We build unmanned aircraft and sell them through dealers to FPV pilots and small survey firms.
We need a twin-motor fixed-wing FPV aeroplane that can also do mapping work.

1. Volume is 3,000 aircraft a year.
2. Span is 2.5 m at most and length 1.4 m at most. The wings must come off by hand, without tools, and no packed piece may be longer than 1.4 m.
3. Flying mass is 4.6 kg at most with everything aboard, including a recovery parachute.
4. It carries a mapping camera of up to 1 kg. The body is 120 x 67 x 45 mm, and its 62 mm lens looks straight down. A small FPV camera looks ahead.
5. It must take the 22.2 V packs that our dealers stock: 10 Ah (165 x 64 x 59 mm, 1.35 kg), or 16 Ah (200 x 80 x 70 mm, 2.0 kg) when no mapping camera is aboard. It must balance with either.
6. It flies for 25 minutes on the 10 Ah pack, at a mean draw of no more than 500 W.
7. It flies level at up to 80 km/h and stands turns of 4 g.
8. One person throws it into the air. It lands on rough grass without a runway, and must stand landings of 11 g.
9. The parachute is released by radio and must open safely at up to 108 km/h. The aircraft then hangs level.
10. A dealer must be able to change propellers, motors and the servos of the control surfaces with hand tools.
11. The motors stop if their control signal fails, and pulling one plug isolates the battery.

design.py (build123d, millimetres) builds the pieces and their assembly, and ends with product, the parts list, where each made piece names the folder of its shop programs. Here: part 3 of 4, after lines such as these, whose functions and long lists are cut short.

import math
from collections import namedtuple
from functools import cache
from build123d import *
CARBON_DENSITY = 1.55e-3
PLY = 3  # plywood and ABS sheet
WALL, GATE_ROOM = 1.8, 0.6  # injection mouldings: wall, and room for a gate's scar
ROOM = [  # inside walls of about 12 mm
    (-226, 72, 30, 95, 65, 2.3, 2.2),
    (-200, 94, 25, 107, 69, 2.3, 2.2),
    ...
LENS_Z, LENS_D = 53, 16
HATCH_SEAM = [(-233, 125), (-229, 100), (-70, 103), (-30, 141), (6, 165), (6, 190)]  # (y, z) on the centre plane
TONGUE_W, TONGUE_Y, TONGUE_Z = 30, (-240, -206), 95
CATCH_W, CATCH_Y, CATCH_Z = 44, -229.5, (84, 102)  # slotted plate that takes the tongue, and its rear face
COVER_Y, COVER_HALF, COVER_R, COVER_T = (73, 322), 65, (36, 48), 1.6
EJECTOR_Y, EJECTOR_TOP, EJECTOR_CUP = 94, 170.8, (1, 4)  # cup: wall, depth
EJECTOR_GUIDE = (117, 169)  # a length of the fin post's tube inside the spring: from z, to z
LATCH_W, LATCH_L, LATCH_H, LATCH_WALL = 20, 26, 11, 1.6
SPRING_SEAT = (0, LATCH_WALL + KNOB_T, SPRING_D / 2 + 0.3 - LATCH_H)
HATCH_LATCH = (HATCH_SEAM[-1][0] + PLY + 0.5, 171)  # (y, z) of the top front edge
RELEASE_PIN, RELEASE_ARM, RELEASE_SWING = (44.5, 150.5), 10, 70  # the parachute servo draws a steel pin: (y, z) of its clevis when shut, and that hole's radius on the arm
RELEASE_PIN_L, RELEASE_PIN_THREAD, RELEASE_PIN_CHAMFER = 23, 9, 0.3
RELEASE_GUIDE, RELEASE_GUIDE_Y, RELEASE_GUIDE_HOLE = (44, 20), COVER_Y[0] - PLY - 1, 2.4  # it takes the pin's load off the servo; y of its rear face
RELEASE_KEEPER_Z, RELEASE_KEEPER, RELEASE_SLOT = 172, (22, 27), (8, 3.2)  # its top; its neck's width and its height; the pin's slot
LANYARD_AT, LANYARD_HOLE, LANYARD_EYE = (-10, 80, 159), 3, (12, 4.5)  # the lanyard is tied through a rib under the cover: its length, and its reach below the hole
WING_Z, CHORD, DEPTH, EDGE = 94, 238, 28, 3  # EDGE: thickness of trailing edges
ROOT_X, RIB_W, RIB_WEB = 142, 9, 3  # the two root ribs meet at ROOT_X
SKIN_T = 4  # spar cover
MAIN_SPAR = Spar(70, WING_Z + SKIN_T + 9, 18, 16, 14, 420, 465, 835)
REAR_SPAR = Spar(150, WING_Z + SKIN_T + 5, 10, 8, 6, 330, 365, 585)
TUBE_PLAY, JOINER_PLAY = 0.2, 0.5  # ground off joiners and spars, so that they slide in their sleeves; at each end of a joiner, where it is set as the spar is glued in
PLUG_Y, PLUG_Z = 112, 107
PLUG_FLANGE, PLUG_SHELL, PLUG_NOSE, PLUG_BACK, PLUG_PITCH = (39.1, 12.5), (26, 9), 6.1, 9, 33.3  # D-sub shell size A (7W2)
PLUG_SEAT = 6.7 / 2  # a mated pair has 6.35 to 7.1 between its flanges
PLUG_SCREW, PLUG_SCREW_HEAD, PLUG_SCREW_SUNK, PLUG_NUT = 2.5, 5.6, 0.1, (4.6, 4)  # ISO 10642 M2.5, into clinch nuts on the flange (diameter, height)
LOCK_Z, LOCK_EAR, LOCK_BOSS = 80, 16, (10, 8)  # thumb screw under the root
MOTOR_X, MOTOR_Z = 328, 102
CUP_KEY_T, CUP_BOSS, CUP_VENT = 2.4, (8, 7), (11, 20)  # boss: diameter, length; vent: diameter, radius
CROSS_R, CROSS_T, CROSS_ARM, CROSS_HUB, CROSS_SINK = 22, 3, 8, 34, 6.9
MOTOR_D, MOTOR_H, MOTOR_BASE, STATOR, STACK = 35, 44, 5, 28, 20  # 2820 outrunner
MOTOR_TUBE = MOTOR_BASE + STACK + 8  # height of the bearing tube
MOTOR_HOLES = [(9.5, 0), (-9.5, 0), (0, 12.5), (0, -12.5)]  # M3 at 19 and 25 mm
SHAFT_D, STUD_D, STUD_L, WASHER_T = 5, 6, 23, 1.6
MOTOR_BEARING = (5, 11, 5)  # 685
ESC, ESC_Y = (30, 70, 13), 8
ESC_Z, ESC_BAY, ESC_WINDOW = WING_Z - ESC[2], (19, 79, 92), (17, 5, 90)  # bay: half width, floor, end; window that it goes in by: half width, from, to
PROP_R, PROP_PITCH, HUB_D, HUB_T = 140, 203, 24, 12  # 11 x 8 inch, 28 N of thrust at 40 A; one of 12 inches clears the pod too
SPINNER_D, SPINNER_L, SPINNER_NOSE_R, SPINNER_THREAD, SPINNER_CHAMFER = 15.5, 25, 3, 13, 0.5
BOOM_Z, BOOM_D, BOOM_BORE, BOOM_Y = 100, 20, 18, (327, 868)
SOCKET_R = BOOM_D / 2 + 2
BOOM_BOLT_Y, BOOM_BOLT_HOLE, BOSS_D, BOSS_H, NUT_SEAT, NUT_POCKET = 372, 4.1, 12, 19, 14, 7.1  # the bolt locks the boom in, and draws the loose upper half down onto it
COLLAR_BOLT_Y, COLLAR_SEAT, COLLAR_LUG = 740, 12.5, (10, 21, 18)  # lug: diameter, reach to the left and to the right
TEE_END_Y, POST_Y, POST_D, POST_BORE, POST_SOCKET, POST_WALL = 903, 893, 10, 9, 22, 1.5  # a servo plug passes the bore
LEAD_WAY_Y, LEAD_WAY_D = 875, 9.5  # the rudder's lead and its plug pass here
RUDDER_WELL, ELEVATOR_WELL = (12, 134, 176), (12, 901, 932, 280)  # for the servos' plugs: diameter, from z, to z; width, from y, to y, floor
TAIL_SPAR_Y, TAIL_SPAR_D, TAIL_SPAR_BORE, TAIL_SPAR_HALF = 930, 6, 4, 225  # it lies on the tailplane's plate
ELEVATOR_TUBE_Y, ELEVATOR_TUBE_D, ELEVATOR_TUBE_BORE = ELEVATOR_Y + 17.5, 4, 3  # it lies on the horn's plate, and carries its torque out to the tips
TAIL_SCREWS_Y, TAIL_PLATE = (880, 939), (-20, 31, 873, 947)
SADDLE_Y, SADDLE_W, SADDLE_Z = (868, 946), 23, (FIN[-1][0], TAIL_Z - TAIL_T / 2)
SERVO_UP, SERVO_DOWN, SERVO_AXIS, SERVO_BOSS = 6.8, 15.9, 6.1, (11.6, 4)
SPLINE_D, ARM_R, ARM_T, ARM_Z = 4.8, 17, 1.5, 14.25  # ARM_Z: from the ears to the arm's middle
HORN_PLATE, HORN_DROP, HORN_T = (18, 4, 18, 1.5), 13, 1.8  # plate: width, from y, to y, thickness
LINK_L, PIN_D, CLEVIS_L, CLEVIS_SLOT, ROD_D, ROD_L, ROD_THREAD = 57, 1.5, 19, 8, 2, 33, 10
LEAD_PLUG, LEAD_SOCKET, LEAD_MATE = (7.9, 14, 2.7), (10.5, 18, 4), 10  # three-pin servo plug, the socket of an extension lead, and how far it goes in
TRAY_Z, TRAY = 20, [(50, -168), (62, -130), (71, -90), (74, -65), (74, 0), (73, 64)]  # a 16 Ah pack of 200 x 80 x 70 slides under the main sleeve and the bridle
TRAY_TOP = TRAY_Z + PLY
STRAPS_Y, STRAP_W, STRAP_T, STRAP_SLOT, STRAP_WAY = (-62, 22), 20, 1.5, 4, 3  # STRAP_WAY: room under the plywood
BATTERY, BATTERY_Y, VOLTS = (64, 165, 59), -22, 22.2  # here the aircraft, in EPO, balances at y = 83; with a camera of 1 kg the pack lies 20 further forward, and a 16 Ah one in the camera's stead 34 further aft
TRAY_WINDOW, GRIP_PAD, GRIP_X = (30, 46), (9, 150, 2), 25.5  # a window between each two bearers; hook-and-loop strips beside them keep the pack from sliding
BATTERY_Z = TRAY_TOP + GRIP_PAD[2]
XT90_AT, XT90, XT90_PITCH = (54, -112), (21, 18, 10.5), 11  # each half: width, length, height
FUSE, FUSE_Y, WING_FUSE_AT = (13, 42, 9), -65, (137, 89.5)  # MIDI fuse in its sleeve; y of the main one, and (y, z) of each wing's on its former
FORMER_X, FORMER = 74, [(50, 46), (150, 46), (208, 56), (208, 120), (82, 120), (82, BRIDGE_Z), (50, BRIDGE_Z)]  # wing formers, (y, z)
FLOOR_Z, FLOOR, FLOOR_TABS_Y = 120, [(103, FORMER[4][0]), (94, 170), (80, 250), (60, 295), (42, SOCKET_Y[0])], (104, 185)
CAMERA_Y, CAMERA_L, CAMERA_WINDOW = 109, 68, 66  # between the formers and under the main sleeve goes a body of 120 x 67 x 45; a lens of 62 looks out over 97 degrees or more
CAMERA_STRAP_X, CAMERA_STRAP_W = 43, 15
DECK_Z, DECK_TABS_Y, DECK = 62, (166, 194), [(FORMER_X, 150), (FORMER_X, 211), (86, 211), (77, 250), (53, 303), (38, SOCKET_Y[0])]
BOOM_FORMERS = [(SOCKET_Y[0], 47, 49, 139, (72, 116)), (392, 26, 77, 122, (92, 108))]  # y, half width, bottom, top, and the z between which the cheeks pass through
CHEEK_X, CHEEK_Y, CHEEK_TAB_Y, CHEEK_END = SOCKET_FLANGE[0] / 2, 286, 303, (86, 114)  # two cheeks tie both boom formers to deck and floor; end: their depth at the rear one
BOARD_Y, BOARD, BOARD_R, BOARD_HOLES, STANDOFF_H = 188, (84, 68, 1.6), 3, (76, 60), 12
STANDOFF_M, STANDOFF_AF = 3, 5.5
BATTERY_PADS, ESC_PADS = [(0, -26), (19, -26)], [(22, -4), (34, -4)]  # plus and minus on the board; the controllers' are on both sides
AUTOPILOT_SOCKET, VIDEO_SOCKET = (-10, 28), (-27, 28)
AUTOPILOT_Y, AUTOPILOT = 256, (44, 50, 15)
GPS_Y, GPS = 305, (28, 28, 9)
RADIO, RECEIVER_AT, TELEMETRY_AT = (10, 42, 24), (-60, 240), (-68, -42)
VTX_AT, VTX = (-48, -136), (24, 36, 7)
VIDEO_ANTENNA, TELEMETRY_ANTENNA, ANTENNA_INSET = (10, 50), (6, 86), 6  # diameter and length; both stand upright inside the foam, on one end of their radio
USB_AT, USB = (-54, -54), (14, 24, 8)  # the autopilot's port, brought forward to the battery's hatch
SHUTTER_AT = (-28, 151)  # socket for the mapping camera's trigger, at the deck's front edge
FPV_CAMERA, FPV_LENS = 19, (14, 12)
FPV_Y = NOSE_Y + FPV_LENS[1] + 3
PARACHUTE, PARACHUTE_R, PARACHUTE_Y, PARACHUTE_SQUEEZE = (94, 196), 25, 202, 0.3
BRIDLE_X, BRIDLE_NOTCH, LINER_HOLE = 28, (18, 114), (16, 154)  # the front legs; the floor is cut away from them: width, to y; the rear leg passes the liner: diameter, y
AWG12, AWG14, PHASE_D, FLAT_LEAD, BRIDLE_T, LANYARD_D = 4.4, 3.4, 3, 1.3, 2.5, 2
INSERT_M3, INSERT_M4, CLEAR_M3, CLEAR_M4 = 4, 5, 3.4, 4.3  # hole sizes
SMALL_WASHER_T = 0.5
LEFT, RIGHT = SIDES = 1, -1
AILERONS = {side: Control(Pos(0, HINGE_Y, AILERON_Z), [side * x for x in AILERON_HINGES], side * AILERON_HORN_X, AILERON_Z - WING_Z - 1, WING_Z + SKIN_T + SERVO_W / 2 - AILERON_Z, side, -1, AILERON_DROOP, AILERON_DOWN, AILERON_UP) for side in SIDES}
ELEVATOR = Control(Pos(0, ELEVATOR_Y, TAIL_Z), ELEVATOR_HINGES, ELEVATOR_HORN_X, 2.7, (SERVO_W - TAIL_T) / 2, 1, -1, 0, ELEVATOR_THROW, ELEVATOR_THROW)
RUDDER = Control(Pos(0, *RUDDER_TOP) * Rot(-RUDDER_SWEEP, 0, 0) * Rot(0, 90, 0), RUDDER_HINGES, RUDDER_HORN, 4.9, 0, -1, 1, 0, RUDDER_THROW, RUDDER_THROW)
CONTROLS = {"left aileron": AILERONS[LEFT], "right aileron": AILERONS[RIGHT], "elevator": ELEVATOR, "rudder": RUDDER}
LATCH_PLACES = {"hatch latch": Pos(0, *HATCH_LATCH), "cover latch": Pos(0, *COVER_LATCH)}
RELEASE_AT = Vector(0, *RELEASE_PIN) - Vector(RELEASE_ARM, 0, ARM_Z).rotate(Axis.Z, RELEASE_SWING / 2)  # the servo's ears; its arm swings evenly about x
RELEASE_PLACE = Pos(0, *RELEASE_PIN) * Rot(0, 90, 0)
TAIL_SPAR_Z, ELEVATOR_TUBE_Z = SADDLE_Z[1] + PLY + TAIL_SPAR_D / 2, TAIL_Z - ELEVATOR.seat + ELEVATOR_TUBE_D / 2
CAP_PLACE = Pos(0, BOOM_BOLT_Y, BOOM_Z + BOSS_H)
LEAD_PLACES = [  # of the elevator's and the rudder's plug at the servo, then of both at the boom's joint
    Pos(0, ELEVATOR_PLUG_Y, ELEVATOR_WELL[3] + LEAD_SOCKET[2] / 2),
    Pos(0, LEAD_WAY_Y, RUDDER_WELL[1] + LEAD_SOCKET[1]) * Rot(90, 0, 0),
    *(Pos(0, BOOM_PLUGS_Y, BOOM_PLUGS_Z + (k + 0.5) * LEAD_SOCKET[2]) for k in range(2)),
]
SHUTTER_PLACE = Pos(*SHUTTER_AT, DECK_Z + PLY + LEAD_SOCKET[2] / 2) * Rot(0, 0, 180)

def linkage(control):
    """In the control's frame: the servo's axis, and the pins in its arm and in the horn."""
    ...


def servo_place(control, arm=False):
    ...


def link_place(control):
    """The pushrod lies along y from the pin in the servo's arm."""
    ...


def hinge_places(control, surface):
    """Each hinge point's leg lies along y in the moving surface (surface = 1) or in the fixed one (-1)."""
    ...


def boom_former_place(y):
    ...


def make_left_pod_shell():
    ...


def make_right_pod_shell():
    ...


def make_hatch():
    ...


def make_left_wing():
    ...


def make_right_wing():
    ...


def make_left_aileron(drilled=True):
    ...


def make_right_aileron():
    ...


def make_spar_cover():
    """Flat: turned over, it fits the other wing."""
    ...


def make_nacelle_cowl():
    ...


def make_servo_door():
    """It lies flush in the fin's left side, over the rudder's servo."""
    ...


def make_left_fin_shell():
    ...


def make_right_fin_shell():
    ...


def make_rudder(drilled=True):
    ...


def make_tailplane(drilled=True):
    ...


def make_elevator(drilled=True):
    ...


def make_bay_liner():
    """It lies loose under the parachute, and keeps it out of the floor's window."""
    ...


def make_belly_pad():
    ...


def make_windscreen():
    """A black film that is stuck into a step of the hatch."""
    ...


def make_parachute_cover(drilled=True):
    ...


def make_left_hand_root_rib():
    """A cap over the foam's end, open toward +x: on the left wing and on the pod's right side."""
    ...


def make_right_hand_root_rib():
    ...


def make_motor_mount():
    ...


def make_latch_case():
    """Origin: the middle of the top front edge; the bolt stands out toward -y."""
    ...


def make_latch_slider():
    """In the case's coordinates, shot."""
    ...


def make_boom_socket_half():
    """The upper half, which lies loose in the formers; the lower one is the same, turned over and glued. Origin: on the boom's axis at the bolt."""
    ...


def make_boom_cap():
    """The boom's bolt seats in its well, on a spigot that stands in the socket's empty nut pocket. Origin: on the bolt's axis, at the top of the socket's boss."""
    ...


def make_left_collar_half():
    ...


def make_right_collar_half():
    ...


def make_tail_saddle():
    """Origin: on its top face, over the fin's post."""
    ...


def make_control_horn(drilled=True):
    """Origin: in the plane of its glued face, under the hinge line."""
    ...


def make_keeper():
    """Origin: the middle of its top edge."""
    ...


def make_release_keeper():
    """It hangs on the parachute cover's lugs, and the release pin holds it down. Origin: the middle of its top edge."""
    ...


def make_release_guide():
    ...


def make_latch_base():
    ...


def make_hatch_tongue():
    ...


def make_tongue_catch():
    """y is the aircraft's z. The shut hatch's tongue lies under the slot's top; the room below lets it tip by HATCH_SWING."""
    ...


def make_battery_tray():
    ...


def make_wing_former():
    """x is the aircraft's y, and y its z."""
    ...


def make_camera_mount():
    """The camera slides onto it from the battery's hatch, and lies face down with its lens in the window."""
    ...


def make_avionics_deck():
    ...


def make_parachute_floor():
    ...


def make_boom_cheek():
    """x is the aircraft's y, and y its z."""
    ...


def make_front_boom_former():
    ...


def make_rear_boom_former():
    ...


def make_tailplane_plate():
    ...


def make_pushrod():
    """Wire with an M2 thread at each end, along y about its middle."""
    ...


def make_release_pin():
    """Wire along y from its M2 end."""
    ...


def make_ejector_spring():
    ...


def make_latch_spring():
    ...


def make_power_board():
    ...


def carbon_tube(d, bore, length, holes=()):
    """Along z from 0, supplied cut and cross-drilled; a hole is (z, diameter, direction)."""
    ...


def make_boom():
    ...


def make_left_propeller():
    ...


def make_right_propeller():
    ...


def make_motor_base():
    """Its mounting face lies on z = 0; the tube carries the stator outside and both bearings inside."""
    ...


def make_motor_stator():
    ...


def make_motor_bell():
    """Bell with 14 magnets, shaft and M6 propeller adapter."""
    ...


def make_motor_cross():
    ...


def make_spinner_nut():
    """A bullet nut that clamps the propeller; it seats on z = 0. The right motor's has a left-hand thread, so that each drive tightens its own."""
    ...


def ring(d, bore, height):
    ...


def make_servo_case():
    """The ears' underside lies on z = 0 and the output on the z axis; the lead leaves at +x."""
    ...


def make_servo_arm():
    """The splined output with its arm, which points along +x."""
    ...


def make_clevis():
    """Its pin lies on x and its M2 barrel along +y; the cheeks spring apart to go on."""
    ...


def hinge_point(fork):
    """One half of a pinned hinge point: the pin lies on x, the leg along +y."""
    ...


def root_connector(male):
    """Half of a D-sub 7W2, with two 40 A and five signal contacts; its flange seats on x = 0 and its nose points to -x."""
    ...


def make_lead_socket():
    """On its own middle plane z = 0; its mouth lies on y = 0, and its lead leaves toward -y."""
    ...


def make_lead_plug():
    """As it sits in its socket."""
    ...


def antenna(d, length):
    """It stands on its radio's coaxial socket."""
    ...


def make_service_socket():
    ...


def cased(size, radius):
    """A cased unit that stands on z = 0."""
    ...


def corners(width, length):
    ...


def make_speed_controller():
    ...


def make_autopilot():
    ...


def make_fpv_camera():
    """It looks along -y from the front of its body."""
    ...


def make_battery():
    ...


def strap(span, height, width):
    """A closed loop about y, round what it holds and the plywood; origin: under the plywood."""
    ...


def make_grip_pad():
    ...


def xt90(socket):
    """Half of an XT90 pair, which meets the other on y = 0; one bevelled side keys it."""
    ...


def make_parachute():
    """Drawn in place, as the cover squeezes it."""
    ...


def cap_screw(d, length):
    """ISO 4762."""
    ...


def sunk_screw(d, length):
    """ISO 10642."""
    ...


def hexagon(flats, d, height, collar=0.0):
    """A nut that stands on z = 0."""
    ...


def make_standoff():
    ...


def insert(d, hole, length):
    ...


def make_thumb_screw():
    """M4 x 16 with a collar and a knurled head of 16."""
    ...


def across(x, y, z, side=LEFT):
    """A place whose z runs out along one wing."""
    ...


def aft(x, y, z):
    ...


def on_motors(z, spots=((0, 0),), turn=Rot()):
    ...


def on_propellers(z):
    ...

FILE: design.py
def spar_tubes(spar):
    """The sleeve in the pod, the joiner, a wing's sleeve, and the spar that is glued into it and stops the joiner."""
    sleeve, tube = (spar.sleeve, spar.tube), (spar.tube - TUBE_PLAY, spar.bore)
    return carbon_tube(*sleeve, 2 * ROOT_X), carbon_tube(*tube, 2 * (spar.joiner - JOINER_PLAY)), carbon_tube(*sleeve, spar.sleeve_end - ROOT_X), carbon_tube(*tube, spar.end - spar.joiner)


def point(place, at=(0, 0, 0)):
    return [round(v, 3) for v in (place * Pos(at)).position]


def direction(place, way):
    return [round(v, 5) for v in (place * Pos(way)).position - place.position]


def named(piece, *numbers):
    return [f"{piece}-{n}" for n in numbers]


def nth(piece, count, k):
    """The k-th set, from 1, of so many copies."""
    return named(piece, *range(count * (k - 1) + 1, count * k + 1))


def put(way, travel, *copies, **words):
    return {"put": list(copies), "from": list(way), "travel": travel, **words}


def group(name, first, *steps):
    return {"group": name, "steps": [{"put": first}, *steps]}


def lead(d, colour, first, *points, last, to="airframe"):
    """A cable in the airframe that leaves its first point one way, and meets its last one, on the body named, another."""
    at = [Vector(p) for p in points]
    ways = [Vector(first), *((b - a).normalized() + (c - b).normalized() for a, b, c in zip(at, at[1:], at[2:])), Vector(last)]
    return {"d": d, "finish": f"{colour} rubber", "through": [[to if p is at[-1] else "airframe", [round(v, 2) for v in p], [round(v, 3) for v in w.normalized()]] for p, w in zip(at, ways)]}


def made(material, finish, **words):
    return {"material": material, "finish": finish, **words}


def bought(name, material, finish, grams, **words):
    return {"bought": name, "material": material, "finish": finish, "grams": grams, **words}


def carbon(kind, d, bore, tube):
    return bought(f"carbon fibre {kind} {d:g} x {bore:g}, cut to length", "carbon fibre", "black plastic", round(tube.volume * CARBON_DENSITY, 1))


def thread(male, d, start, end, **words):
    return {"male": male, "d": d, "pitch": {2: 0.4, 2.5: 0.45, 3: 0.5, 4: 0.7, 6: 1}[d], "from": list(start), "to": list(end), **words}


def tapped(spots, depth):
    return [thread(False, 3, (x, y, 0), (x, y, depth)) for x, y in spots]


X, Y, Z = Vector(1, 0, 0), Vector(0, 1, 0), Vector(0, 0, 1)
FLIP, ROD_ENDS = Rot(180, 0, 0), (Location(), Pos(0, LINK_L, 0) * Rot(0, 0, 180))
CROSS_HOLES = [(CROSS_R * math.cos(math.radians(a)), CROSS_R * math.sin(math.radians(a))) for a in range(45, 360, 90)]
BOARD_Z = DECK_Z + PLY + STANDOFF_H
WINGS = [(1, LEFT, "left"), (2, RIGHT, "right")]
SURFACES = ["Left aileron-1", "Right aileron-1", "Elevator-1", "Rudder-1"]
FIXED_SURFACES = ["Left wing-1", "Right wing-1", "Tailplane-1", "Left fin shell-1"]
STIFFENERS = {"elevator": ["Elevator tube-1"]}
SHELLS = ["Left pod shell-1", "Right pod shell-1"]
POD_RIBS, WING_RIBS = ["Right-hand root rib-1", "Left-hand root rib-1"], ["Left-hand root rib-2", "Right-hand root rib-2"]
BELLS, SPINNERS = ["Motor bell-1", "Motor bell with left-hand thread-1"], ["Spinner nut-1", "Spinner nut with left-hand thread-1"]
RELEASE_LINK = ["Release pin-1", "Clevis lock nut-9", "Clevis-9"]
PLUG_HOLES_Y = [PLUG_Y + end * PLUG_PITCH / 2 for end in SIDES]
HINGE_OWNERS = [k for k, control in enumerate(CONTROLS.values(), 1) for _ in control.hinges]
MOTOR = "brushless outrunner motor 2820, 520 KV, 22.2 V, 40 A, sensorless, with M6 propeller adapter; sold in pairs, one with a left-hand thread"
SERVO = "hobby servo micro 12 g, metal gears, potentiometer, 5.3 V, 0.2 N m at stall"
SERVO_STALL, SERVO_SPEED = 0.2, 600  # N m, degrees a second
SERVO_TORQUE = round(SERVO_STALL / 3, 3)  # in steady use; a surface at full throw asks 0.053 at most, at 80 km/h


def hinges_of(k, *halves):
    return [f"Hinge {half}-{n}" for n, owner in enumerate(HINGE_OWNERS, 1) if owner == k for half in halves]


def control_joints(name, control):
    axis, arm_pin, _ = linkage(control)
    hinge = {"type": "hinge", "axis": direction(control.frame, X)}
    return [
        {"name": name, **hinge, "on": "airframe", "moves": name, "at": point(control.frame, (control.hinges[1], 0, 0)), "range": [-control.down, control.up]},
        {"name": f"{name} servo", **hinge, "on": "airframe", "moves": f"{name} arm", "at": point(control.frame, axis)},
        {"name": f"{name} clevis", **hinge, "on": f"{name} arm", "moves": f"{name} pushrod", "at": point(control.frame, arm_pin)},
    ]


def control_drive(k, name, control):
    ratio = (control.seat + HORN_DROP) / ARM_R
    return {"joint": name, "by": [f"Servo case-{k}", f"Servo arm-{k}"], "rated": round(SERVO_TORQUE * ratio, 3), "peak": round(SERVO_STALL * ratio, 3), "speed": round(SERVO_SPEED / ratio)}


def control_steps(k):
    """The surface is given its horn and hinges and goes on from behind; then the pushrod is clipped in."""
    name, control = list(CONTROLS.items())[k - 1]
    back, below, along = direction(control.frame, Y), direction(control.frame, -Z), link_place(control)
    return [
        group(name, [SURFACES[k - 1]], *(put(below, 10, piece) for piece in (*STIFFENERS.get(name, []), f"Control horn-{k}")), put(direction(hinge_places(control, 1)[0], -Y), 20, *hinges_of(k, "fork", "tongue"))),
        put(back, 25, f"@{name}"),
        group(f"{name} link", [f"Pushrod-{k}"], *(put(direction(along * end, -Y), 12, copy) for piece in ("Clevis lock nut", "Clevis") for end, copy in zip(ROD_ENDS, nth(piece, 2, k)))),
        put(below, 15, f"@{name} link"),
    ]


def plug_steps(k, way, travel):
    """A servo plug is pushed into its socket, and the pair is stowed."""
    return [group(f"plug {k}", [f"Lead socket-{k}"], put(direction(LEAD_PLACES[k - 1], Y), LEAD_PLUG[1], f"Lead plug-{k}")), put(way, travel, f"@plug {k}")]


def wing_steps(k, side, hand):
    out, motor = side * X, [*named("Motor base", k), *named("Motor stator", k), *nth("Motor bearing", 2, k), BELLS[k - 1]]
    return [
        group(
            f"{hand} wing",
            [FIXED_SURFACES[k - 1]],
            *(step for spar in ("Main", "Rear") for step in (group(f"{hand} {spar.lower()} spar", [f"{spar} wing sleeve-{k}"], put(out, 50, f"{spar} spar-{k}")), put(-Z, 30, f"@{hand} {spar.lower()} spar"))),
            put(-Z, 20, f"Spar cover-{k}"),
            put(-Z, 25, f"Servo case-{k}", f"Servo arm-{k}"),
            group(f"{hand} wing rib", [WING_RIBS[k - 1]], put(out, 15, f"Root plug-{k}"), put(-out, 10, *nth("Root screw, thread lock", 2, k + 2))),
            put(-out, 20, f"@{hand} wing rib"),
            *control_steps(k),
            put(-Z, 20, f"Nacelle cowl-{k}"),
            put(-Z, 40, f"Speed controller-{k}"),
            group(f"{hand} mount", [f"Motor mount-{k}"], put(-Y, 50, *nth("Mount insert", 4, k))),
            put(-Y, 55, f"@{hand} mount"),
            group(f"{hand} motor", motor, put(Y, 10, f"Motor cross-{k}"), put(Y, 12, *nth("Motor screw, thread lock", 4, k))),
            put(-Y, 50, f"@{hand} motor"),
            put(-Y, 55, *nth("Mount screw, thread lock", 4, k)),
            put(-Y, 30, f"{hand.capitalize()} propeller-1"),
            put(-Y, 15, f"Propeller washer-{k}"),
            put(-Y, 15, SPINNERS[k - 1]),
        ),
        put(out, MAIN_SPAR.joiner - ROOT_X + 5, f"@{hand} wing"),
        put(out, 10, f"Thumb screw washer-{k}"),
        put(out, 20, f"Thumb screw-{k}"),
    ]


def wing_joins(k, side, hand):
    panel, shell, pod_rib, wing_rib = FIXED_SURFACES[k - 1], SHELLS[k - 1], POD_RIBS[k - 1], WING_RIBS[k - 1]
    glued = [
        *((panel, f"{piece}-{k}") for piece in ("Main wing sleeve", "Rear wing sleeve", "Main spar", "Rear spar", "Spar cover", "Nacelle cowl", "Motor mount")),
        *(pair for spar in ("Main", "Rear") for pair in ((f"{spar} wing sleeve-{k}", f"{spar} spar-{k}"), (f"{spar} wing sleeve-{k}", wing_rib), (f"{spar} pod sleeve-1", pod_rib), (f"{spar} pod sleeve-1", shell), (f"{spar} pod sleeve-1", f"Wing former-{k}"))),
        (panel, wing_rib),
        (shell, pod_rib),
        (f"Nacelle cowl-{k}", f"Motor mount-{k}"),
        (f"Spar cover-{k}", f"Speed controller-{k}"),  # on hook-and-loop tape
        *((shell, piece) for piece in ("Battery tray-1", "Camera mount-1", "Avionics deck-1", "Parachute floor-1", "Front boom former-1", "Rear boom former-1", f"Boom cheek-{k}", "Boom socket half-2")),
        *((shell, piece) for piece in ("Belly pad-1", "Latch case-1", "Latch case-2", "Servo case-5", "Release guide-1", "FPV camera-1", "Tongue catch-1")),
        *((f"Wing former-{k}", piece) for piece in ("Avionics deck-1", "Parachute floor-1", f"Wing fuse-{k}")),
        *((f"Boom cheek-{k}", piece) for piece in ("Avionics deck-1", "Parachute floor-1", "Front boom former-1", "Rear boom former-1")),
        *((f"{hand.capitalize()} fin shell-1", piece) for piece in (f"{hand.capitalize()} collar half-1", "Fin post-1", "Tail saddle-1")),
        *((f"{hand.capitalize()} collar half-1", tube) for tube in ("Fin post-1", "Boom-1")),
    ]
    return [*([a, b, "glue"] for a, b in glued), [pod_rib, f"Lock insert-{k}", "press"], *([f"Motor mount-{k}", bush, "press"] for bush in nth("Mount insert", 4, k))]  # knurled inserts, pressed in hot


def power_leads():
    """They run outside the left former, so that nothing crosses the camera's bay."""
    board, nose, plug_z, outside = BOARD_Z + BOARD[2], BATTERY_Y - BATTERY[1] / 2, TRAY_TOP + XT90[2] / 2, FORMER_X + PLY + 4
    leads = []
    for colour, pole, (x, y) in zip(("red", "black"), (-1, 1), BATTERY_PADS):
        pin, loop, run = XT90_AT[0] + pole * XT90_PITCH / 2, 25 + 5 * pole, 76.5 + 2.5 * pole
        plug, fuse_in, fuse_out = ((pin, at, plug_z) for at in (XT90_AT[1] + XT90[1], FUSE_Y - FUSE[1] / 2, FUSE_Y + FUSE[1] / 2))
        front = XT90_AT[1] - XT90[1]
        onward = [fuse_out, (pin + 6, -15, 42 + 3 * pole), (outside - 8, 20, run - 16), (outside, 50, run - 4), (outside, 100, run), (outside + 1, 158, run), (FORMER_X - 2, 174, run + 6), (52, 172, run + 14), (x + 16, BOARD_Y + y + 2, 96 - 2.5 * pole), (x, BOARD_Y + y, board)]
        leads.append(lead(AWG12, colour, -Y, (pin - 2 * loop, nose, 66), (pin - 2 * loop, front, 62), (pin - loop, front - loop, 48), (pin, front, plug_z), last=Y))
        leads += [lead(AWG12, colour, Y, plug, fuse_in, last=Y), lead(AWG12, colour, Y, *onward, last=-Z)] if colour == "red" else [lead(AWG12, colour, Y, plug, *onward, last=-Z)]
    return leads

def wing_leads(side, sockets):
    def sided(*points):
        return [(side * x, y, z) for x, y, z in points]

    pod_side, wing_side, esc_z, esc_end = ROOT_X - PLUG_SEAT - PLUG_BACK, ROOT_X + PLUG_SEAT + PLUG_BACK, ESC_Z + ESC[2] / 2, ESC_Y + ESC[1]
    plus, minus = ((x, BOARD_Y + y, BOARD_Z + BOARD[2]) for x, y in ESC_PADS)
    fuse_in, fuse_out = ((FORMER_X + PLY + FUSE[2] / 2, WING_FUSE_AT[0] + end * FUSE[1] / 2, WING_FUSE_AT[1]) for end in SIDES)
    servo = point(servo_place(AILERONS[LEFT]), (SERVO_AXIS, 0, 3 - SERVO_DOWN))
    leads = [
        lead(AWG14, "red", Z, *sided(plus, (34, 187, 98), (58, 187, 99), (77, 178, 94), fuse_in), last=-Y),
        lead(AWG14, "red", -Y, *sided(fuse_out, (88, PLUG_Y - 9, 96), (102, PLUG_Y - 9, 105), (114, PLUG_Y - 8, PLUG_Z), (pod_side, PLUG_Y - 8, PLUG_Z)), last=side * X),
        lead(AWG14, "black", Z, *sided(minus, (44, 181, 101), (62, 177, 105), (77, 170, 106), (84, 153, 112), (87, 137, 111), (97, PLUG_Y + 10, 108), (112, PLUG_Y + 8, PLUG_Z), (pod_side, PLUG_Y + 8, PLUG_Z)), last=side * X),
    ]
    for colour, pole in zip(("red", "black"), SIDES):
        pin, run = PLUG_Y - 8 * pole, PLUG_Y - 3 * pole + 2
        leads.append(lead(AWG14, colour, side * X, *sided((wing_side, pin, PLUG_Z), (ROOT_X + 50, run, PLUG_Z - 1), (MOTOR_X - 45, run, PLUG_Z - 1), (MOTOR_X - 22, run, PLUG_Z - 2), (MOTOR_X - 5 - 3 * pole, run - 2, WING_Z + 1), (MOTOR_X + 2 - 4 * pole, 99, esc_z + 1), (MOTOR_X + 2 - 4 * pole, esc_end, esc_z)), last=-Y))
    leads += [lead(PHASE_D, "black", -Y, *sided((MOTOR_X + x, ESC_Y, esc_z - 2), (MOTOR_X + x, -9, MOTOR_Z - CUP_VENT[1]), (MOTOR_X + x, -19, MOTOR_Z - MOTOR_D / 2 - 1)), last=(0, -1, 0.4)) for x in (-4, 0, 4)]
    for n, up in enumerate((-2, 2)):  # throttle and aileron
        leads.append(lead(FLAT_LEAD, "brown", Z, *sided((9 + 3 * n, *sockets), (14 + 3 * n, 230, 100), (42, 203 + 2 * n, 108), (FORMER_X + 2, 179 + 2 * n, 109), (86 + 2 * n, 158, 115), (89 + 2 * n, 136, 115), (97, PLUG_Y + 4, 110 + n), (112, PLUG_Y, PLUG_Z + up), (pod_side, PLUG_Y, PLUG_Z + up)), last=side * X))
    return leads + [
        lead(FLAT_LEAD, "brown", side * X, *sided((wing_side, PLUG_Y, PLUG_Z - 2), (ROOT_X + 50, PLUG_Y - 5, 102), (MOTOR_X - 24, PLUG_Y - 4, 102), (MOTOR_X - 10, PLUG_Y - 2, WING_Z + 1), (MOTOR_X - 8, 100, esc_z + 1), (MOTOR_X - 8, esc_end, esc_z)), last=-Y),
        lead(FLAT_LEAD, "brown", side * X, *sided((wing_side, PLUG_Y, PLUG_Z + 2), (ROOT_X + 50, PLUG_Y + 9, PLUG_Z + 2), (MOTOR_X - 60, PLUG_Y + 9, PLUG_Z + 2), (MOTOR_X + 60, PLUG_Y + 8, PLUG_Z + 1), (servo[0] - 40, PLUG_Y + 3, servo[2]), (servo[0] - 9, PLUG_Y + 4, servo[2]), servo), last=Y),
    ]


def tail_leads(sockets):
    """Each is in three lengths. The first has slack for the boom to be drawn out until its plugs show."""
    backs, tips = ([point(place, (0, y, 0)) for place in LEAD_PLACES] for y in (-LEAD_SOCKET[1], LEAD_PLUG[1] - LEAD_MATE))
    elevator, rudder = (point(servo_place(control), (SERVO_AXIS, 0, z - SERVO_DOWN)) for control, z in ((ELEVATOR, 10), (RUDDER, 3)))
    top, risers = SADDLE_Z[1], [
        [(0, POST_Y - 7, BOOM_Z + 1), (0, POST_Y, BOOM_Z + 10), (0, POST_Y, 135), (0, POST_Y, 280), (-2, POST_Y, SADDLE_Z[1] - 6), (-2, POST_Y + 5, SADDLE_Z[1] - 0.9), (-2, POST_Y + 10, SADDLE_Z[1] - 6), (-1, POST_Y + 10, backs[0][2] + 4)],
        [(0, LEAD_WAY_Y - 7, BOOM_Z + 3), (0, LEAD_WAY_Y, BOOM_Z + 12)],
    ]
    leads = []
    for k, (side, last) in enumerate(zip(SIDES, (Y, Z))):
        z = backs[k + 2][2]
        slack = [(side * x, y, height) for x, y, height in ((3, *sockets), (8, 242, 96), (35, 234, 104), (62, 238, 106), (68, 254, 106), (55, 268, 105), (20, 272, 103), (4, 290, z))]
        boom = [(4.5 * side, y, BOOM_Z) for y in (BOOM_BOLT_Y - 3, BOOM_BOLT_Y + 25)] + [(3 * side, y, BOOM_Z + 5) for y in (COLLAR_BOLT_Y - 40, BOOM_Y[1] - 40, BOOM_Y[1] - 15)]
        leads += [lead(FLAT_LEAD, "brown", Z, *slack, backs[k + 2], last=Y), lead(FLAT_LEAD, "brown", Y, tips[k + 2], *boom, *risers[k], backs[k], last=last)]
    return leads + [
        lead(FLAT_LEAD, "brown", Y, tips[0], (1, tips[0][1] + 4, tips[0][2] + 4), (2, tips[0][1] - 2, top - 10), (2, POST_Y + 16, top - 4), (2, POST_Y + 9, top - 1), (2, POST_Y + 3.5, top - 0.8), (2, POST_Y, top + 2.5), elevator, last=Y),
        lead(FLAT_LEAD, "brown", Z, tips[1], (0, LEAD_WAY_Y, RUDDER_WELL[2] - 8), rudder, last=direction(RUDDER.frame, -Y)),
    ]


def parachute_lines():
    """The bridle's three webbing legs, each looped round a sleeve, and the lanyard by which the cover draws the parachute out."""
    def loop(x, spar):
        r = (spar.sleeve + BRIDLE_T) / 2
        return [(x, spar.y + r * math.cos(math.radians(a)), spar.z - r * math.sin(math.radians(a))) for a in range(0, 271, 45)]

    front, under = PARACHUTE_Y - PARACHUTE[1] / 2 + 1, FLOOR_Z + PLY + SKIN_T
    return [
        *(lead(BRIDLE_T, "white", -Y, (side * BRIDLE_X, front, 138), (side * BRIDLE_X, 87, 130), (side * BRIDLE_X, 81, 116), *loop(side * BRIDLE_X, MAIN_SPAR), last=Y) for side in SIDES),
        lead(BRIDLE_T, "white", -Z, (0, LINER_HOLE[1], under), *loop(0, REAR_SPAR), last=Y),
        lead(LANYARD_D, "white", -Y, (-12, front, 132), (-20, 93, 133), (-38, 94, 142), (-36, 93, 154), (-22, 85, 158), LANYARD_AT, last=X, to="cover"),
    ]


def wiring():
    # Leads and their ways
    sockets, deck, low = (AUTOPILOT_Y + 10 - AUTOPILOT[1] / 2, DECK_Z + PLY + AUTOPILOT[2] - 3), DECK_Z + PLY, TRAY_TOP + 3
    video, power = ((x, BOARD_Y + y, BOARD_Z + BOARD[2]) for x, y in (VIDEO_SOCKET, AUTOPILOT_SOCKET))
    flank = -AUTOPILOT[0] / 2

    def forward(z):
        """Outside the right former."""
        return [(-62, 194, z + 6), (-FORMER_X - 3, 180, z + 2), (-FORMER_X - 8, 158, z), (-FORMER_X - 8, 100, z), (-FORMER_X - 7, 48, z - 8), (-68, 12, z - 30)]

    return [
        *power_leads(),
        *(cable for side in SIDES for cable in wing_leads(side, sockets)),
        *tail_leads(sockets),
        *parachute_lines(),
        lead(FLAT_LEAD, "grey", Z, power, (-9, 227, 95), (-6, *sockets), last=-Z),
        lead(FLAT_LEAD, "brown", Z, (0, *sockets), (-8, 228, 106), (-42, 190, 116), (-60, 150, 118), (-60, 100, 118), (-60, MAIN_SPAR.y, 118), (-48, 46, 121), (RELEASE_AT.X - SERVO_AXIS, RELEASE_AT.Y, RELEASE_AT.Z - 12), last=X),
        lead(FLAT_LEAD, "grey", -Y, (8, GPS_Y - GPS[1] / 2, deck + 5), (8, AUTOPILOT_Y + AUTOPILOT[1] / 2, deck + 5), last=-Y),
        lead(FLAT_LEAD, "grey", X, (RECEIVER_AT[0] + RADIO[0] / 2, AUTOPILOT_Y, deck + 7), (flank, AUTOPILOT_Y, deck + 7), last=X),
        lead(FLAT_LEAD, "grey", -X, (flank, 240, deck + 4), (-29, 228, deck + 4), (SHUTTER_AT[0], 200, deck + 3), point(SHUTTER_PLACE, (0, -LEAD_SOCKET[1], 0)), last=-Y),
        lead(FLAT_LEAD, "grey", -X, (flank, 244, deck + 10), (-45, 232, 82), *forward(76), (TELEMETRY_AT[0], TELEMETRY_AT[1] + RADIO[1] / 2, low + 8), last=-Y),
        lead(FLAT_LEAD, "black", -X, (flank, 248, deck + 10), (-48, 234, 85), *forward(78), (USB_AT[0], -15, low + 2), (USB_AT[0], USB_AT[1] + USB[1] / 2, low + 1), last=-Y),
        lead(FLAT_LEAD, "red", Z, video, (-38, 211, 96), *forward(80), (-50, -8, low + 8), (-42, -42, low), (-42, -90, low), (-42, VTX_AT[1] + VTX[1] / 2, low), last=-Y),
        lead(FLAT_LEAD, "yellow", Y, (0, FPV_Y + FPV_CAMERA, LENS_Z), (0, ROOM[0][0] - 4, LENS_Z - 4), (-30, -190, low + 4), (-42, VTX_AT[1] - VTX[1] / 2, low), last=Y),
    ]


if __name__ == "__main__":
    left_shell, right_shell, hatch, belly_pad = make_left_pod_shell(), make_right_pod_shell(), make_hatch(), make_belly_pad()
    left_wing, right_wing, left_aileron, right_aileron = make_left_wing(), make_right_wing(), make_left_aileron(), make_right_aileron()
    spar_cover, cowl, left_rib, right_rib = make_spar_cover(), make_nacelle_cowl(), make_left_hand_root_rib(), make_right_hand_root_rib()
    left_fin, right_fin, rudder, tailplane, elevator = make_left_fin_shell(), make_right_fin_shell(), make_rudder(), make_tailplane(), make_elevator()
    main_sleeve, main_joiner, main_wing_sleeve, main_spar = spar_tubes(MAIN_SPAR)
    rear_sleeve, rear_joiner, rear_wing_sleeve, rear_spar = spar_tubes(REAR_SPAR)
    boom, post, tail_spar = make_boom(), carbon_tube(POST_D, POST_BORE, SADDLE_Z[1] - WALL - BOOM_Z - SOCKET_R), carbon_tube(TAIL_SPAR_D, TAIL_SPAR_BORE, 2 * TAIL_SPAR_HALF)
    elevator_tube, ejector_guide = carbon_tube(ELEVATOR_TUBE_D, ELEVATOR_TUBE_BORE, 2 * TAIL_SPAR_HALF), carbon_tube(POST_D, POST_BORE, EJECTOR_GUIDE[1] - EJECTOR_GUIDE[0])
    latch_case, latch_slider, latch_spring, latch_base = make_latch_case(), make_latch_slider(), make_latch_spring(), make_latch_base()
    former, cheek, socket_half, mount, cross, spinner = make_wing_former(), make_boom_cheek(), make_boom_socket_half(), make_motor_mount(), make_motor_cross(), make_spinner_nut()
    motor_base, stator, bell, bearing = make_motor_base(), make_motor_stator(), make_motor_bell(), ring(MOTOR_BEARING[1], SHAFT_D + 0.02, MOTOR_BEARING[2])
    servo_case, servo_arm, horn, clevis, pushrod = make_servo_case(), make_servo_arm(), make_control_horn(), make_clevis(), make_pushrod()
    fork, tongue, root_plug, root_socket = hinge_point(True), hinge_point(False), root_connector(True), root_connector(False)
    esc, radio, fuse, washer, lead_socket, lead_plug = make_speed_controller(), cased(RADIO, 2), cased(FUSE, 3), ring(12, 6.4, WASHER_T), make_lead_socket(), make_lead_plug()
    battery_strap, camera_strap = strap(BATTERY[0], BATTERY_Z + BATTERY[2] - TRAY_Z, STRAP_W), strap(CAMERA_L, PLY, CAMERA_STRAP_W)
    screw, motor_screw, root_screw, thumb_screw, standoff = cap_screw(3, 8), sunk_screw(3, 8), sunk_screw(PLUG_SCREW, 8), make_thumb_screw(), make_standoff()
    insert_m3, insert_m4, clevis_nut = insert(3, INSERT_M3, 5), insert(4, INSERT_M4, 8), hexagon(4, ROD_D, 1.6)
    board_screw, washer_m3, wave_washer, grip_pad = cap_screw(3, 6), ring(7, 3.2, SMALL_WASHER_T), ring(9, 4.3, SMALL_WASHER_T), make_grip_pad()
    board_holes = [Pos(x, BOARD_Y + y, 0) for x, y in corners(*BOARD_HOLES)]
    clevis_places = [*(link_place(control) * end for control in CONTROLS.values() for end in ROD_ENDS), RELEASE_PLACE]

    assembly = Compound(children=[
        Location() * left_shell,  # Left pod shell-1
        Location() * right_shell,  # Right pod shell-1
        Location() * belly_pad,  # Belly pad-1
        Location() * hatch,  # Hatch-1
        Location() * make_windscreen(),  # Windscreen-1
        Pos(0, 0, TONGUE_Z) * make_hatch_tongue(),  # Hatch tongue-1
        Pos(0, CATCH_Y, 0) * Plane.XZ.location * make_tongue_catch(),  # Tongue catch-1
        Location() * make_parachute_cover(),  # Parachute cover-1
        Pos(0, HATCH_SEAM[-1][0] + PLY, HATCH_LATCH[1]) * Plane.XZ.location * make_keeper(),  # Keeper-1
        Pos(0, COVER_Y[0], RELEASE_KEEPER_Z) * Plane.XZ.location * make_release_keeper(),  # Release keeper-1
        Pos(0, RELEASE_GUIDE_Y, RELEASE_PIN[1]) * Plane.XZ.location * make_release_guide(),  # Release guide-1
        RELEASE_PLACE * Pos(0, (LINK_L - ROD_L) / 2, 0) * make_release_pin(),  # Release pin-1
        Pos(0, EJECTOR_Y, FLOOR_Z + PLY) * make_ejector_spring(),  # Ejector spring-1
        Pos(0, EJECTOR_Y, EJECTOR_GUIDE[0]) * ejector_guide,  # Ejector guide-1
        *[place * latch_case for place in LATCH_PLACES.values()],  # Latch case
        *[place * latch_slider for place in LATCH_PLACES.values()],  # Latch slider
        *[place * aft(*SPRING_SEAT) * latch_spring for place in LATCH_PLACES.values()],  # Latch spring
        *[place * Pos(0, 0, -LATCH_H - PLY) * latch_base for place in LATCH_PLACES.values()],  # Latch base
        Pos(0, 0, TRAY_Z) * make_battery_tray(),  # Battery tray-1
        *[Plane.YZ.offset(x).location * former for x in (FORMER_X, -FORMER_X - PLY)],  # Wing former
        Pos(0, 0, TRAY_Z) * make_camera_mount(),  # Camera mount-1
        *[Pos(side * CAMERA_STRAP_X, CAMERA_Y, TRAY_Z) * Rot(0, 0, 90) * camera_strap for side in SIDES],  # Camera strap
        Pos(0, 0, DECK_Z) * make_avionics_deck(),  # Avionics deck-1
        Pos(0, 0, FLOOR_Z) * make_parachute_floor(),  # Parachute floor-1
        boom_former_place(BOOM_FORMERS[0][0]) * make_front_boom_former(),  # Front boom former-1
        boom_former_place(BOOM_FORMERS[1][0]) * make_rear_boom_former(),  # Rear boom former-1
        *[Plane.YZ.offset(x).location * cheek for x in (CHEEK_X, -CHEEK_X - PLY)],  # Boom cheek
        *[Pos(0, BOOM_BOLT_Y, BOOM_Z) * Rot(0, angle, 0) * socket_half for angle in (0, 180)],  # Boom socket half
        CAP_PLACE * make_boom_cap(),  # Boom cap-1
        CAP_PLACE * Pos(0, 0, 2) * cap_screw(4, 45),  # Boom bolt-1
        Pos(0, BOOM_BOLT_Y, BOOM_Z - NUT_SEAT) * FLIP * hexagon(7, 4, 3.2, 1.8),  # Boom nut-1
        across(-ROOT_X, MAIN_SPAR.y, MAIN_SPAR.z) * main_sleeve,  # Main pod sleeve-1
        across(-ROOT_X, REAR_SPAR.y, REAR_SPAR.z) * rear_sleeve,  # Rear pod sleeve-1
        across(JOINER_PLAY - MAIN_SPAR.joiner, MAIN_SPAR.y, MAIN_SPAR.z) * main_joiner,  # Main joiner-1
        across(JOINER_PLAY - REAR_SPAR.joiner, REAR_SPAR.y, REAR_SPAR.z) * rear_joiner,  # Rear joiner-1
        *[Pos(x, 0, 0) * left_rib for x in (-ROOT_X, ROOT_X)],  # Left-hand root rib
        *[Pos(x, 0, 0) * right_rib for x in (ROOT_X, -ROOT_X)],  # Right-hand root rib
        *[Pos(side * (ROOT_X - PLUG_SEAT), PLUG_Y, PLUG_Z) * Rot(0, 0, 90 + 90 * side) * root_socket for side in SIDES],  # Root socket
        *[Pos(side * (ROOT_X + PLUG_SEAT), PLUG_Y, PLUG_Z) * Rot(0, 0, 90 - 90 * side) * root_plug for side in SIDES],  # Root plug
        *[across(ROOT_X, y, PLUG_Z, side) * turn * Pos(0, 0, -PLUG_SCREW_SUNK) * root_screw for turn in (Rot(), FLIP) for side in SIDES for y in PLUG_HOLES_Y],  # Root screw, thread lock
        *[across(ROOT_X, PLUG_Y, LOCK_Z, side) * insert_m4 for side in SIDES],  # Lock insert
        *[across(ROOT_X + LOCK_BOSS[1], PLUG_Y, LOCK_Z, side) * wave_washer for side in SIDES],  # Thumb screw washer
        *[across(ROOT_X + LOCK_BOSS[1] + SMALL_WASHER_T, PLUG_Y, LOCK_Z, side) * thumb_screw for side in SIDES],  # Thumb screw
        Location() * left_wing,  # Left wing-1
        Location() * right_wing,  # Right wing-1
        Location() * left_aileron,  # Left aileron-1
        Location() * right_aileron,  # Right aileron-1
        *[place * spar_cover for place in (Pos(0, 0, WING_Z), Pos(0, 0, WING_Z + SKIN_T) * Rot(0, 180, 0))],  # Spar cover
        *[across(ROOT_X, MAIN_SPAR.y, MAIN_SPAR.z, side) * main_wing_sleeve for side in SIDES],  # Main wing sleeve
        *[across(ROOT_X, REAR_SPAR.y, REAR_SPAR.z, side) * rear_wing_sleeve for side in SIDES],  # Rear wing sleeve
        *[across(MAIN_SPAR.joiner, MAIN_SPAR.y, MAIN_SPAR.z, side) * main_spar for side in SIDES],  # Main spar
        *[across(REAR_SPAR.joiner, REAR_SPAR.y, REAR_SPAR.z, side) * rear_spar for side in SIDES],  # Rear spar
        *[Pos(side * MOTOR_X, 0, 0) * cowl for side in SIDES],  # Nacelle cowl
        *[Pos(side * MOTOR_X, ESC_Y + ESC[1] / 2, ESC_Z) * esc for side in SIDES],  # Speed controller
        *[place * mount for place in on_motors(0)],  # Motor mount
        *[place * insert_m3 for place in on_motors(0, CROSS_HOLES)],  # Mount insert
        *[place * cross for place in on_motors(0)],  # Motor cross
        *[place * screw for place in on_motors(CROSS_T, CROSS_HOLES)],  # Mount screw, thread lock
        *[place * motor_screw for place in on_motors(0, MOTOR_HOLES, FLIP)],  # Motor screw, thread lock
        *[place * motor_base for place in on_motors(CROSS_T)],  # Motor base
        *[place * stator for place in on_motors(CROSS_T)],  # Motor stator
        *[place * Pos(0, 0, z) * bearing for place in on_motors(CROSS_T) for z in (0, MOTOR_TUBE - MOTOR_BEARING[2])],  # Motor bearing
        on_propellers(0)[0] * bell,  # Motor bell-1
        on_propellers(0)[1] * bell,  # Motor bell with left-hand thread-1
        on_propellers(MOTOR_H)[0] * make_left_propeller(),  # Left propeller-1
        on_propellers(MOTOR_H)[1] * make_right_propeller(),  # Right propeller-1
        *[place * washer for place in on_propellers(MOTOR_H + HUB_T)],  # Propeller washer
        on_propellers(MOTOR_H + HUB_T + WASHER_T)[0] * spinner,  # Spinner nut-1
        on_propellers(MOTOR_H + HUB_T + WASHER_T)[1] * spinner,  # Spinner nut with left-hand thread-1
        aft(0, BOOM_Y[0], BOOM_Z) * boom,  # Boom-1
        Pos(0, 0, BOOM_Z) * make_left_collar_half(),  # Left collar half-1
        Pos(0, 0, BOOM_Z) * make_right_collar_half(),  # Right collar half-1
        across(COLLAR_SEAT, COLLAR_BOLT_Y, BOOM_Z, LEFT) * cap_screw(3, 30),  # Collar bolt-1
        across(COLLAR_SEAT, COLLAR_BOLT_Y, BOOM_Z, RIGHT) * hexagon(5.5, 3, 2.4, 1.6),  # Collar nut-1
        Pos(0, POST_Y, BOOM_Z + SOCKET_R) * post,  # Fin post-1
        Location() * left_fin,  # Left fin shell-1
        Location() * right_fin,  # Right fin shell-1
        Location() * make_servo_door(),  # Servo door-1
        Location() * rudder,  # Rudder-1
        Pos(0, POST_Y, SADDLE_Z[1]) * make_tail_saddle(),  # Tail saddle-1
        *[Pos(0, y, SADDLE_Z[1]) * insert_m3 for y in TAIL_SCREWS_Y],  # Saddle insert
        Location() * tailplane,  # Tailplane-1
        Location() * elevator,  # Elevator-1
        across(-TAIL_SPAR_HALF, TAIL_SPAR_Y, TAIL_SPAR_Z) * tail_spar,  # Tailplane spar-1
        across(-TAIL_SPAR_HALF, ELEVATOR_TUBE_Y, ELEVATOR_TUBE_Z) * elevator_tube,  # Elevator tube-1
        Pos(0, 0, SADDLE_Z[1]) * make_tailplane_plate(),  # Tailplane plate-1
        *[Pos(0, y, SADDLE_Z[1] + PLY) * washer_m3 for y in TAIL_SCREWS_Y],  # Tailplane washer
        *[Pos(0, y, SADDLE_Z[1] + PLY + SMALL_WASHER_T) * screw for y in TAIL_SCREWS_Y],  # Tailplane screw, thread lock
        *[place * servo_case for place in (*map(servo_place, CONTROLS.values()), Pos(RELEASE_AT) * Rot(0, 0, 180))],  # Servo case
        *[place * servo_arm for place in (*(servo_place(control, True) for control in CONTROLS.values()), Pos(RELEASE_AT) * Rot(0, 0, RELEASE_SWING / 2))],  # Servo arm
        *[control.frame * Pos(control.horn, 0, -control.seat) * horn for control in CONTROLS.values()],  # Control horn
        *[link_place(control) * Pos(0, LINK_L / 2, 0) * pushrod for control in CONTROLS.values()],  # Pushrod
        *[place * clevis for place in clevis_places],  # Clevis
        *[place * aft(0, CLEVIS_L, 0) * clevis_nut for place in clevis_places],  # Clevis lock nut
        *[place * fork for control in CONTROLS.values() for place in hinge_places(control, -1)],  # Hinge fork
        *[place * tongue for control in CONTROLS.values() for place in hinge_places(control, 1)],  # Hinge tongue
        Pos(0, BATTERY_Y, BATTERY_Z) * make_battery(),  # Battery-1
        *[Pos(side * GRIP_X, BATTERY_Y, TRAY_TOP) * grip_pad for side in SIDES],  # Grip pad
        *[Pos(0, y, TRAY_Z) * battery_strap for y in STRAPS_Y],  # Battery strap
        Pos(*XT90_AT, TRAY_TOP) * Rot(0, 0, 180) * xt90(True),  # Battery socket-1
        Pos(*XT90_AT, TRAY_TOP) * Rot(0, 0, 180) * xt90(False),  # Battery plug-1
        Pos(XT90_AT[0] - XT90_PITCH / 2, FUSE_Y, TRAY_TOP) * fuse,  # Main fuse-1
        *[Plane((side * (FORMER_X + PLY), *WING_FUSE_AT), x_dir=Z, z_dir=side * X).location * fuse for side in SIDES],  # Wing fuse
        Pos(0, BOARD_Y, BOARD_Z) * make_power_board(),  # Power board-1
        *[place * Pos(0, 0, DECK_Z + PLY) * standoff for place in board_holes],  # Standoff
        *[place * Pos(0, 0, DECK_Z) * FLIP * screw for place in board_holes],  # Deck screw, thread lock
        *[place * Pos(0, 0, BOARD_Z + BOARD[2]) * board_screw for place in board_holes],  # Board screw, thread lock
        Pos(0, AUTOPILOT_Y, DECK_Z + PLY) * make_autopilot(),  # Autopilot-1
        Pos(0, GPS_Y, DECK_Z + PLY) * cased(GPS, 3),  # GPS receiver-1
        Pos(*RECEIVER_AT, DECK_Z + PLY) * radio,  # Receiver-1
        Pos(*TELEMETRY_AT, TRAY_TOP) * radio,  # Telemetry radio-1
        Pos(*TELEMETRY_AT, TRAY_TOP) * Pos(0, RADIO[1] / 2 - ANTENNA_INSET, RADIO[2]) * antenna(*TELEMETRY_ANTENNA),  # Telemetry antenna-1
        Pos(*VTX_AT, TRAY_TOP) * cased(VTX, 2),  # Video transmitter-1
        Pos(*VTX_AT, TRAY_TOP) * Pos(0, ANTENNA_INSET - VTX[1] / 2, VTX[2]) * antenna(*VIDEO_ANTENNA),  # Video antenna-1
        Pos(*USB_AT, TRAY_TOP) * make_service_socket(),  # Service socket-1
        *[place * lead_socket for place in (*LEAD_PLACES, SHUTTER_PLACE)],  # Lead socket
        *[place * lead_plug for place in LEAD_PLACES],  # Lead plug
        Pos(0, FPV_Y, LENS_Z) * make_fpv_camera(),  # FPV camera-1
        Pos(0, PARACHUTE_Y, FLOOR_Z + PLY) * make_bay_liner(),  # Bay liner-1
        Location() * make_parachute(),  # Parachute-1
    ])

    ORANGE, BLACK, WHITE, ANODISED = "#f2641e plastic", "black plastic", "white plastic", "#1a1a1a anodised aluminium"
    made_pieces = {
        **{name: made("foam", WHITE) for name in ("Left pod shell", "Right pod shell", "Hatch", "Belly pad", "Left wing", "Right wing", "Left aileron", "Right aileron", "Spar cover", "Nacelle cowl", "Left fin shell", "Right fin shell", "Servo door", "Rudder", "Tailplane", "Elevator", "Bay liner")},
        **{name: made("ASA", ORANGE) for name in ("Parachute cover", "Latch case", "Latch slider")},
        **{name: made("PA6-GF30", BLACK) for name in ("Left-hand root rib", "Right-hand root rib", "Motor mount")},
        **{name: made("PA6-GF30", ORANGE) for name in ("Left collar half", "Right collar half", "Tail saddle", "Control horn")},
        **{name: made("PA6-GF30", WHITE) for name in ("Boom socket half", "Boom cap")},
        **{name: made("ABS", BLACK) for name in ("Keeper", "Release keeper", "Release guide", "Latch base")},
        **{name: made("plywood", "plywood") for name in ("Hatch tongue", "Tongue catch", "Battery tray", "Wing former", "Camera mount", "Avionics deck", "Parachute floor", "Front boom former", "Rear boom former", "Boom cheek", "Tailplane plate")},
        "Pushrod": made("stainless steel 304", "stainless steel", threads=[thread(True, ROD_D, (0, end * ROD_L / 2, 0), (0, end * (ROD_L / 2 - ROD_THREAD), 0)) for end in SIDES]),
        "Release pin": made("stainless steel 304", "stainless steel", threads=[thread(True, ROD_D, (0, 0, 0), (0, RELEASE_PIN_THREAD, 0))]),
        **{name: made("stainless steel 304", "stainless steel") for name in ("Latch spring", "Ejector spring")},
        "Power board": made("FR4", "green plastic"),
    }
    stud, clinch_nuts = ((0, 0, MOTOR_H + STUD_L), (0, 0, MOTOR_H + HUB_T - 2)), [thread(False, PLUG_SCREW, (0, y - PLUG_Y, 0), (PLUG_NUT[1], y - PLUG_Y, 0)) for y in PLUG_HOLES_Y]

    product = {
        "name": "Twin-motor fixed-wing FPV UAV",
        "yearly": 3000,
        "pieces": {
            **{name: {"folder": name.lower().replace(" ", "_").replace("-", "_"), **words} for name, words in made_pieces.items()},
            "Boom": carbon("tube, cross-drilled and notched,", BOOM_D, BOOM_BORE, boom),
            "Fin post": carbon("tube", POST_D, POST_BORE, post),
            "Ejector guide": carbon("tube", POST_D, POST_BORE, ejector_guide),
            "Tailplane spar": carbon("tube", TAIL_SPAR_D, TAIL_SPAR_BORE, tail_spar),
            "Elevator tube": carbon("tube, roll-wrapped,", ELEVATOR_TUBE_D, ELEVATOR_TUBE_BORE, elevator_tube),
            **{name: carbon("tube", MAIN_SPAR.sleeve, MAIN_SPAR.tube, tube) for name, tube in (("Main pod sleeve", main_sleeve), ("Main wing sleeve", main_wing_sleeve))},
            **{name: carbon("tube", REAR_SPAR.sleeve, REAR_SPAR.tube, tube) for name, tube in (("Rear pod sleeve", rear_sleeve), ("Rear wing sleeve", rear_wing_sleeve))},
            **{name: carbon("telescoping tube, ground outside,", MAIN_SPAR.tube - TUBE_PLAY, MAIN_SPAR.bore, tube) for name, tube in (("Main joiner", main_joiner), ("Main spar", main_spar))},
            **{name: carbon("telescoping tube, ground outside,", REAR_SPAR.tube - TUBE_PLAY, REAR_SPAR.bore, tube) for name, tube in (("Rear joiner", rear_joiner), ("Rear spar", rear_spar))},

            "Motor base": bought(MOTOR, "aluminium", ANODISED, 15, threads=tapped(MOTOR_HOLES, MOTOR_BASE)),
            "Motor stator": bought(MOTOR, "electrical steel", "copper", 66),
            "Motor bearing": bought(MOTOR, "bearing steel", "steel", 2),
            "Motor bell": bought(MOTOR, "steel", ANODISED, 55, threads=[thread(True, STUD_D, *stud)]),
            "Motor bell with left-hand thread": bought(MOTOR, "steel", ANODISED, 55, threads=[thread(True, STUD_D, *stud, left=True)]),
            "Motor cross": bought("cross mount for 19 x 25 mm motor holes, from the motor's bag", "aluminium", ANODISED, 8),
            "Spinner nut": bought("bullet propeller nut M6", "aluminium", ANODISED, 8, threads=[thread(False, STUD_D, (0, 0, 0), (0, 0, SPINNER_THREAD))]),
            "Spinner nut with left-hand thread": bought("bullet propeller nut M6, left-hand", "aluminium", ANODISED, 8, threads=[thread(False, STUD_D, (0, 0, 0), (0, 0, SPINNER_THREAD), left=True)]),
            "Left propeller": bought("three-blade propeller 11 x 8 inch, anticlockwise from ahead", "PA6-GF30", BLACK, 34),
            "Right propeller": bought("three-blade propeller 11 x 8 inch, clockwise from ahead", "PA6-GF30", BLACK, 34),
            "Speed controller": bought("brushless speed controller, 40 A, 55 A for 10 s, 22.2 V, with current limit, brake, failsafe and low-voltage cut-off", "plastic", BLACK, 42),
            "Servo case": bought(SERVO, "plastic", BLACK, 11),
            "Servo arm": bought(SERVO, "PA6", BLACK, 1),
            "Clevis": bought("nylon clevis M2, pin 1.5", "PA6", WHITE, 0.3, flexible=True, threads=[thread(False, ROD_D, (0, CLEVIS_L, 0), (0, CLEVIS_SLOT + 2.5, 0))]),
            "Hinge fork": bought("pinned hinge point 1/8 inch", "PA6", WHITE, 0.1),
            "Hinge tongue": bought("pinned hinge point 1/8 inch", "PA6", WHITE, 0.1),
            "Root plug": bought("D-sub 7W2 plug, 2 x 40 A and 5 x 5 A, with M2.5 clinch nuts", "steel", "zinc steel", 9, threads=clinch_nuts),
            "Root socket": bought("D-sub 7W2 socket, 2 x 40 A and 5 x 5 A, with M2.5 clinch nuts", "steel", "zinc steel", 9, threads=clinch_nuts),
            "Lead plug": bought("three-pin servo plug, 2.54 mm pitch, on its lead", "PA6", BLACK, 0.3),
            "Lead socket": bought("three-pin servo socket, 2.54 mm pitch, on its extension lead", "PA6", BLACK, 0.5),
            "Service socket": bought("USB-C socket in a housing, on its extension lead", "plastic", BLACK, 3),
            "Battery": bought("lithium polymer battery 6S, 22.2 V, 10 Ah, 15 C", "plastic", "dark blue plastic", 1350),
            "Battery strap": bought("hook-and-loop strap 20 x 400", "fabric", "black fabric", 6.5),
            "Windscreen": bought("self-adhesive vinyl film, black, 0.3 thick, plotter-cut", "PVC", BLACK, 4.5),
            "Camera strap": bought("hook-and-loop strap 15 x 300", "fabric", "black fabric", 3),
            "Grip pad": bought("self-adhesive hook-and-loop strip 9 x 150, both halves", "fabric", "black fabric", 1.5),
            "Main fuse": bought("MIDI fuse 100 A, 32 V, soldered into the lead and sleeved", "plastic", "red plastic", 6),
            "Wing fuse": bought("MIDI fuse 40 A, 32 V, soldered into the lead and sleeved", "plastic", "red plastic", 6),
            "Battery socket": bought("XT90-S anti-spark socket, 90 A", "PA6", "yellow plastic", 8),
            "Battery plug": bought("XT90 plug, 90 A", "PA6", "yellow plastic", 7),
            "Autopilot": bought("autopilot with inertial sensors and barometer, 5.3 V, 2.5 W", "plastic", "dark grey plastic", 36),
            "GPS receiver": bought("GPS receiver with compass, 5 V, 0.3 W", "plastic", BLACK, 15),
            "Receiver": bought("radio control receiver 2.4 GHz with built-in antennas, 5 V, 0.5 W", "plastic", BLACK, 12),
            "Telemetry radio": bought("telemetry radio 868 MHz, 5 V, 0.6 W", "plastic", BLACK, 16),
            "Telemetry antenna": bought("quarter-wave whip antenna 868 MHz, with snap-on MMCX plug", "plastic", BLACK, 4),
            "Video transmitter": bought("video transmitter 5.8 GHz, 7 to 36 V, 3 W", "aluminium", ANODISED, 14),
            "Video antenna": bought("stub antenna 5.8 GHz, with snap-on MMCX plug", "plastic", BLACK, 4),
            "FPV camera": bought("FPV camera 19 mm, 5 V, 0.6 W", "plastic", BLACK, 8),
            "Parachute": bought("packed recovery parachute for 5 kg, with three-leg bridle of 12 mm tubular webbing, 4 kN", "fabric", "red fabric", 180),
            "Thumb screw": bought("knurled thumb screw M4 x 16, with collar, head 16 x 9.5", "stainless steel 303", "stainless steel", 9, threads=[thread(True, 4, (0, 0, 0), (0, 0, -16))]),
            "Standoff": bought("hexagon standoff M3 x 12, female-female, 5.5 across flats, brass", "brass", "brass", 2.1, threads=[thread(False, STANDOFF_M, (0, 0, end), (0, 0, STANDOFF_H / 2)) for end in (0, STANDOFF_H)]),
            **{name: {"bought": "ISO4762 M3x8"} for name in ("Mount screw, thread lock", "Tailplane screw, thread lock", "Deck screw, thread lock")},
            "Board screw, thread lock": {"bought": "ISO4762 M3x6"},
            "Tailplane washer": {"bought": "ISO7089 M3"},
            "Thumb screw washer": {"bought": "DIN137 M4"},
            "Motor screw, thread lock": {"bought": "ISO10642 M3x8"},
            "Root screw, thread lock": {"bought": "ISO10642 M2.5x8"},
            "Clevis lock nut": {"bought": "ISO4032 M2"},
            "Collar bolt": {"bought": "ISO4762 M3x30"},
            "Collar nut": {"bought": "ISO10511 M3"},
            "Boom bolt": {"bought": "ISO4762 M4x45"},
            "Boom nut": {"bought": "ISO10511 M4"},
            "Propeller washer": {"bought": "ISO7089 M6"},
            "Mount insert": {"bought": "INSERT M3x5"},
            "Saddle insert": {"bought": "INSERT M3x5"},
            "Lock insert": {"bought": "INSERT M4x8"},
        },
        "bodies": {
            "airframe": SHELLS,
            **{f"{hand} propeller": [BELLS[k - 1], f"{hand.capitalize()} propeller-1", f"Propeller washer-{k}", SPINNERS[k - 1]] for k, _, hand in WINGS},
            **{name: [SURFACES[k - 1], f"Control horn-{k}", *hinges_of(k, "tongue"), *STIFFENERS.get(name, [])] for k, name in enumerate(CONTROLS, 1)},
            **{f"{name} arm": [f"Servo arm-{k}"] for k, name in enumerate(CONTROLS, 1)},
            "release arm": ["Servo arm-5"],
            "release pin": RELEASE_LINK,
            **{f"{name} pushrod": [f"Pushrod-{k}", *nth("Clevis lock nut", 2, k), *nth("Clevis", 2, k)] for k, name in enumerate(CONTROLS, 1)},
            **{name: [f"Latch slider-{k}"] for k, name in enumerate(LATCH_PLACES, 1)},
            "hatch": ["Hatch-1", "Windscreen-1", "Hatch tongue-1", "Keeper-1"],
            "cover": ["Parachute cover-1", "Release keeper-1"],
        },
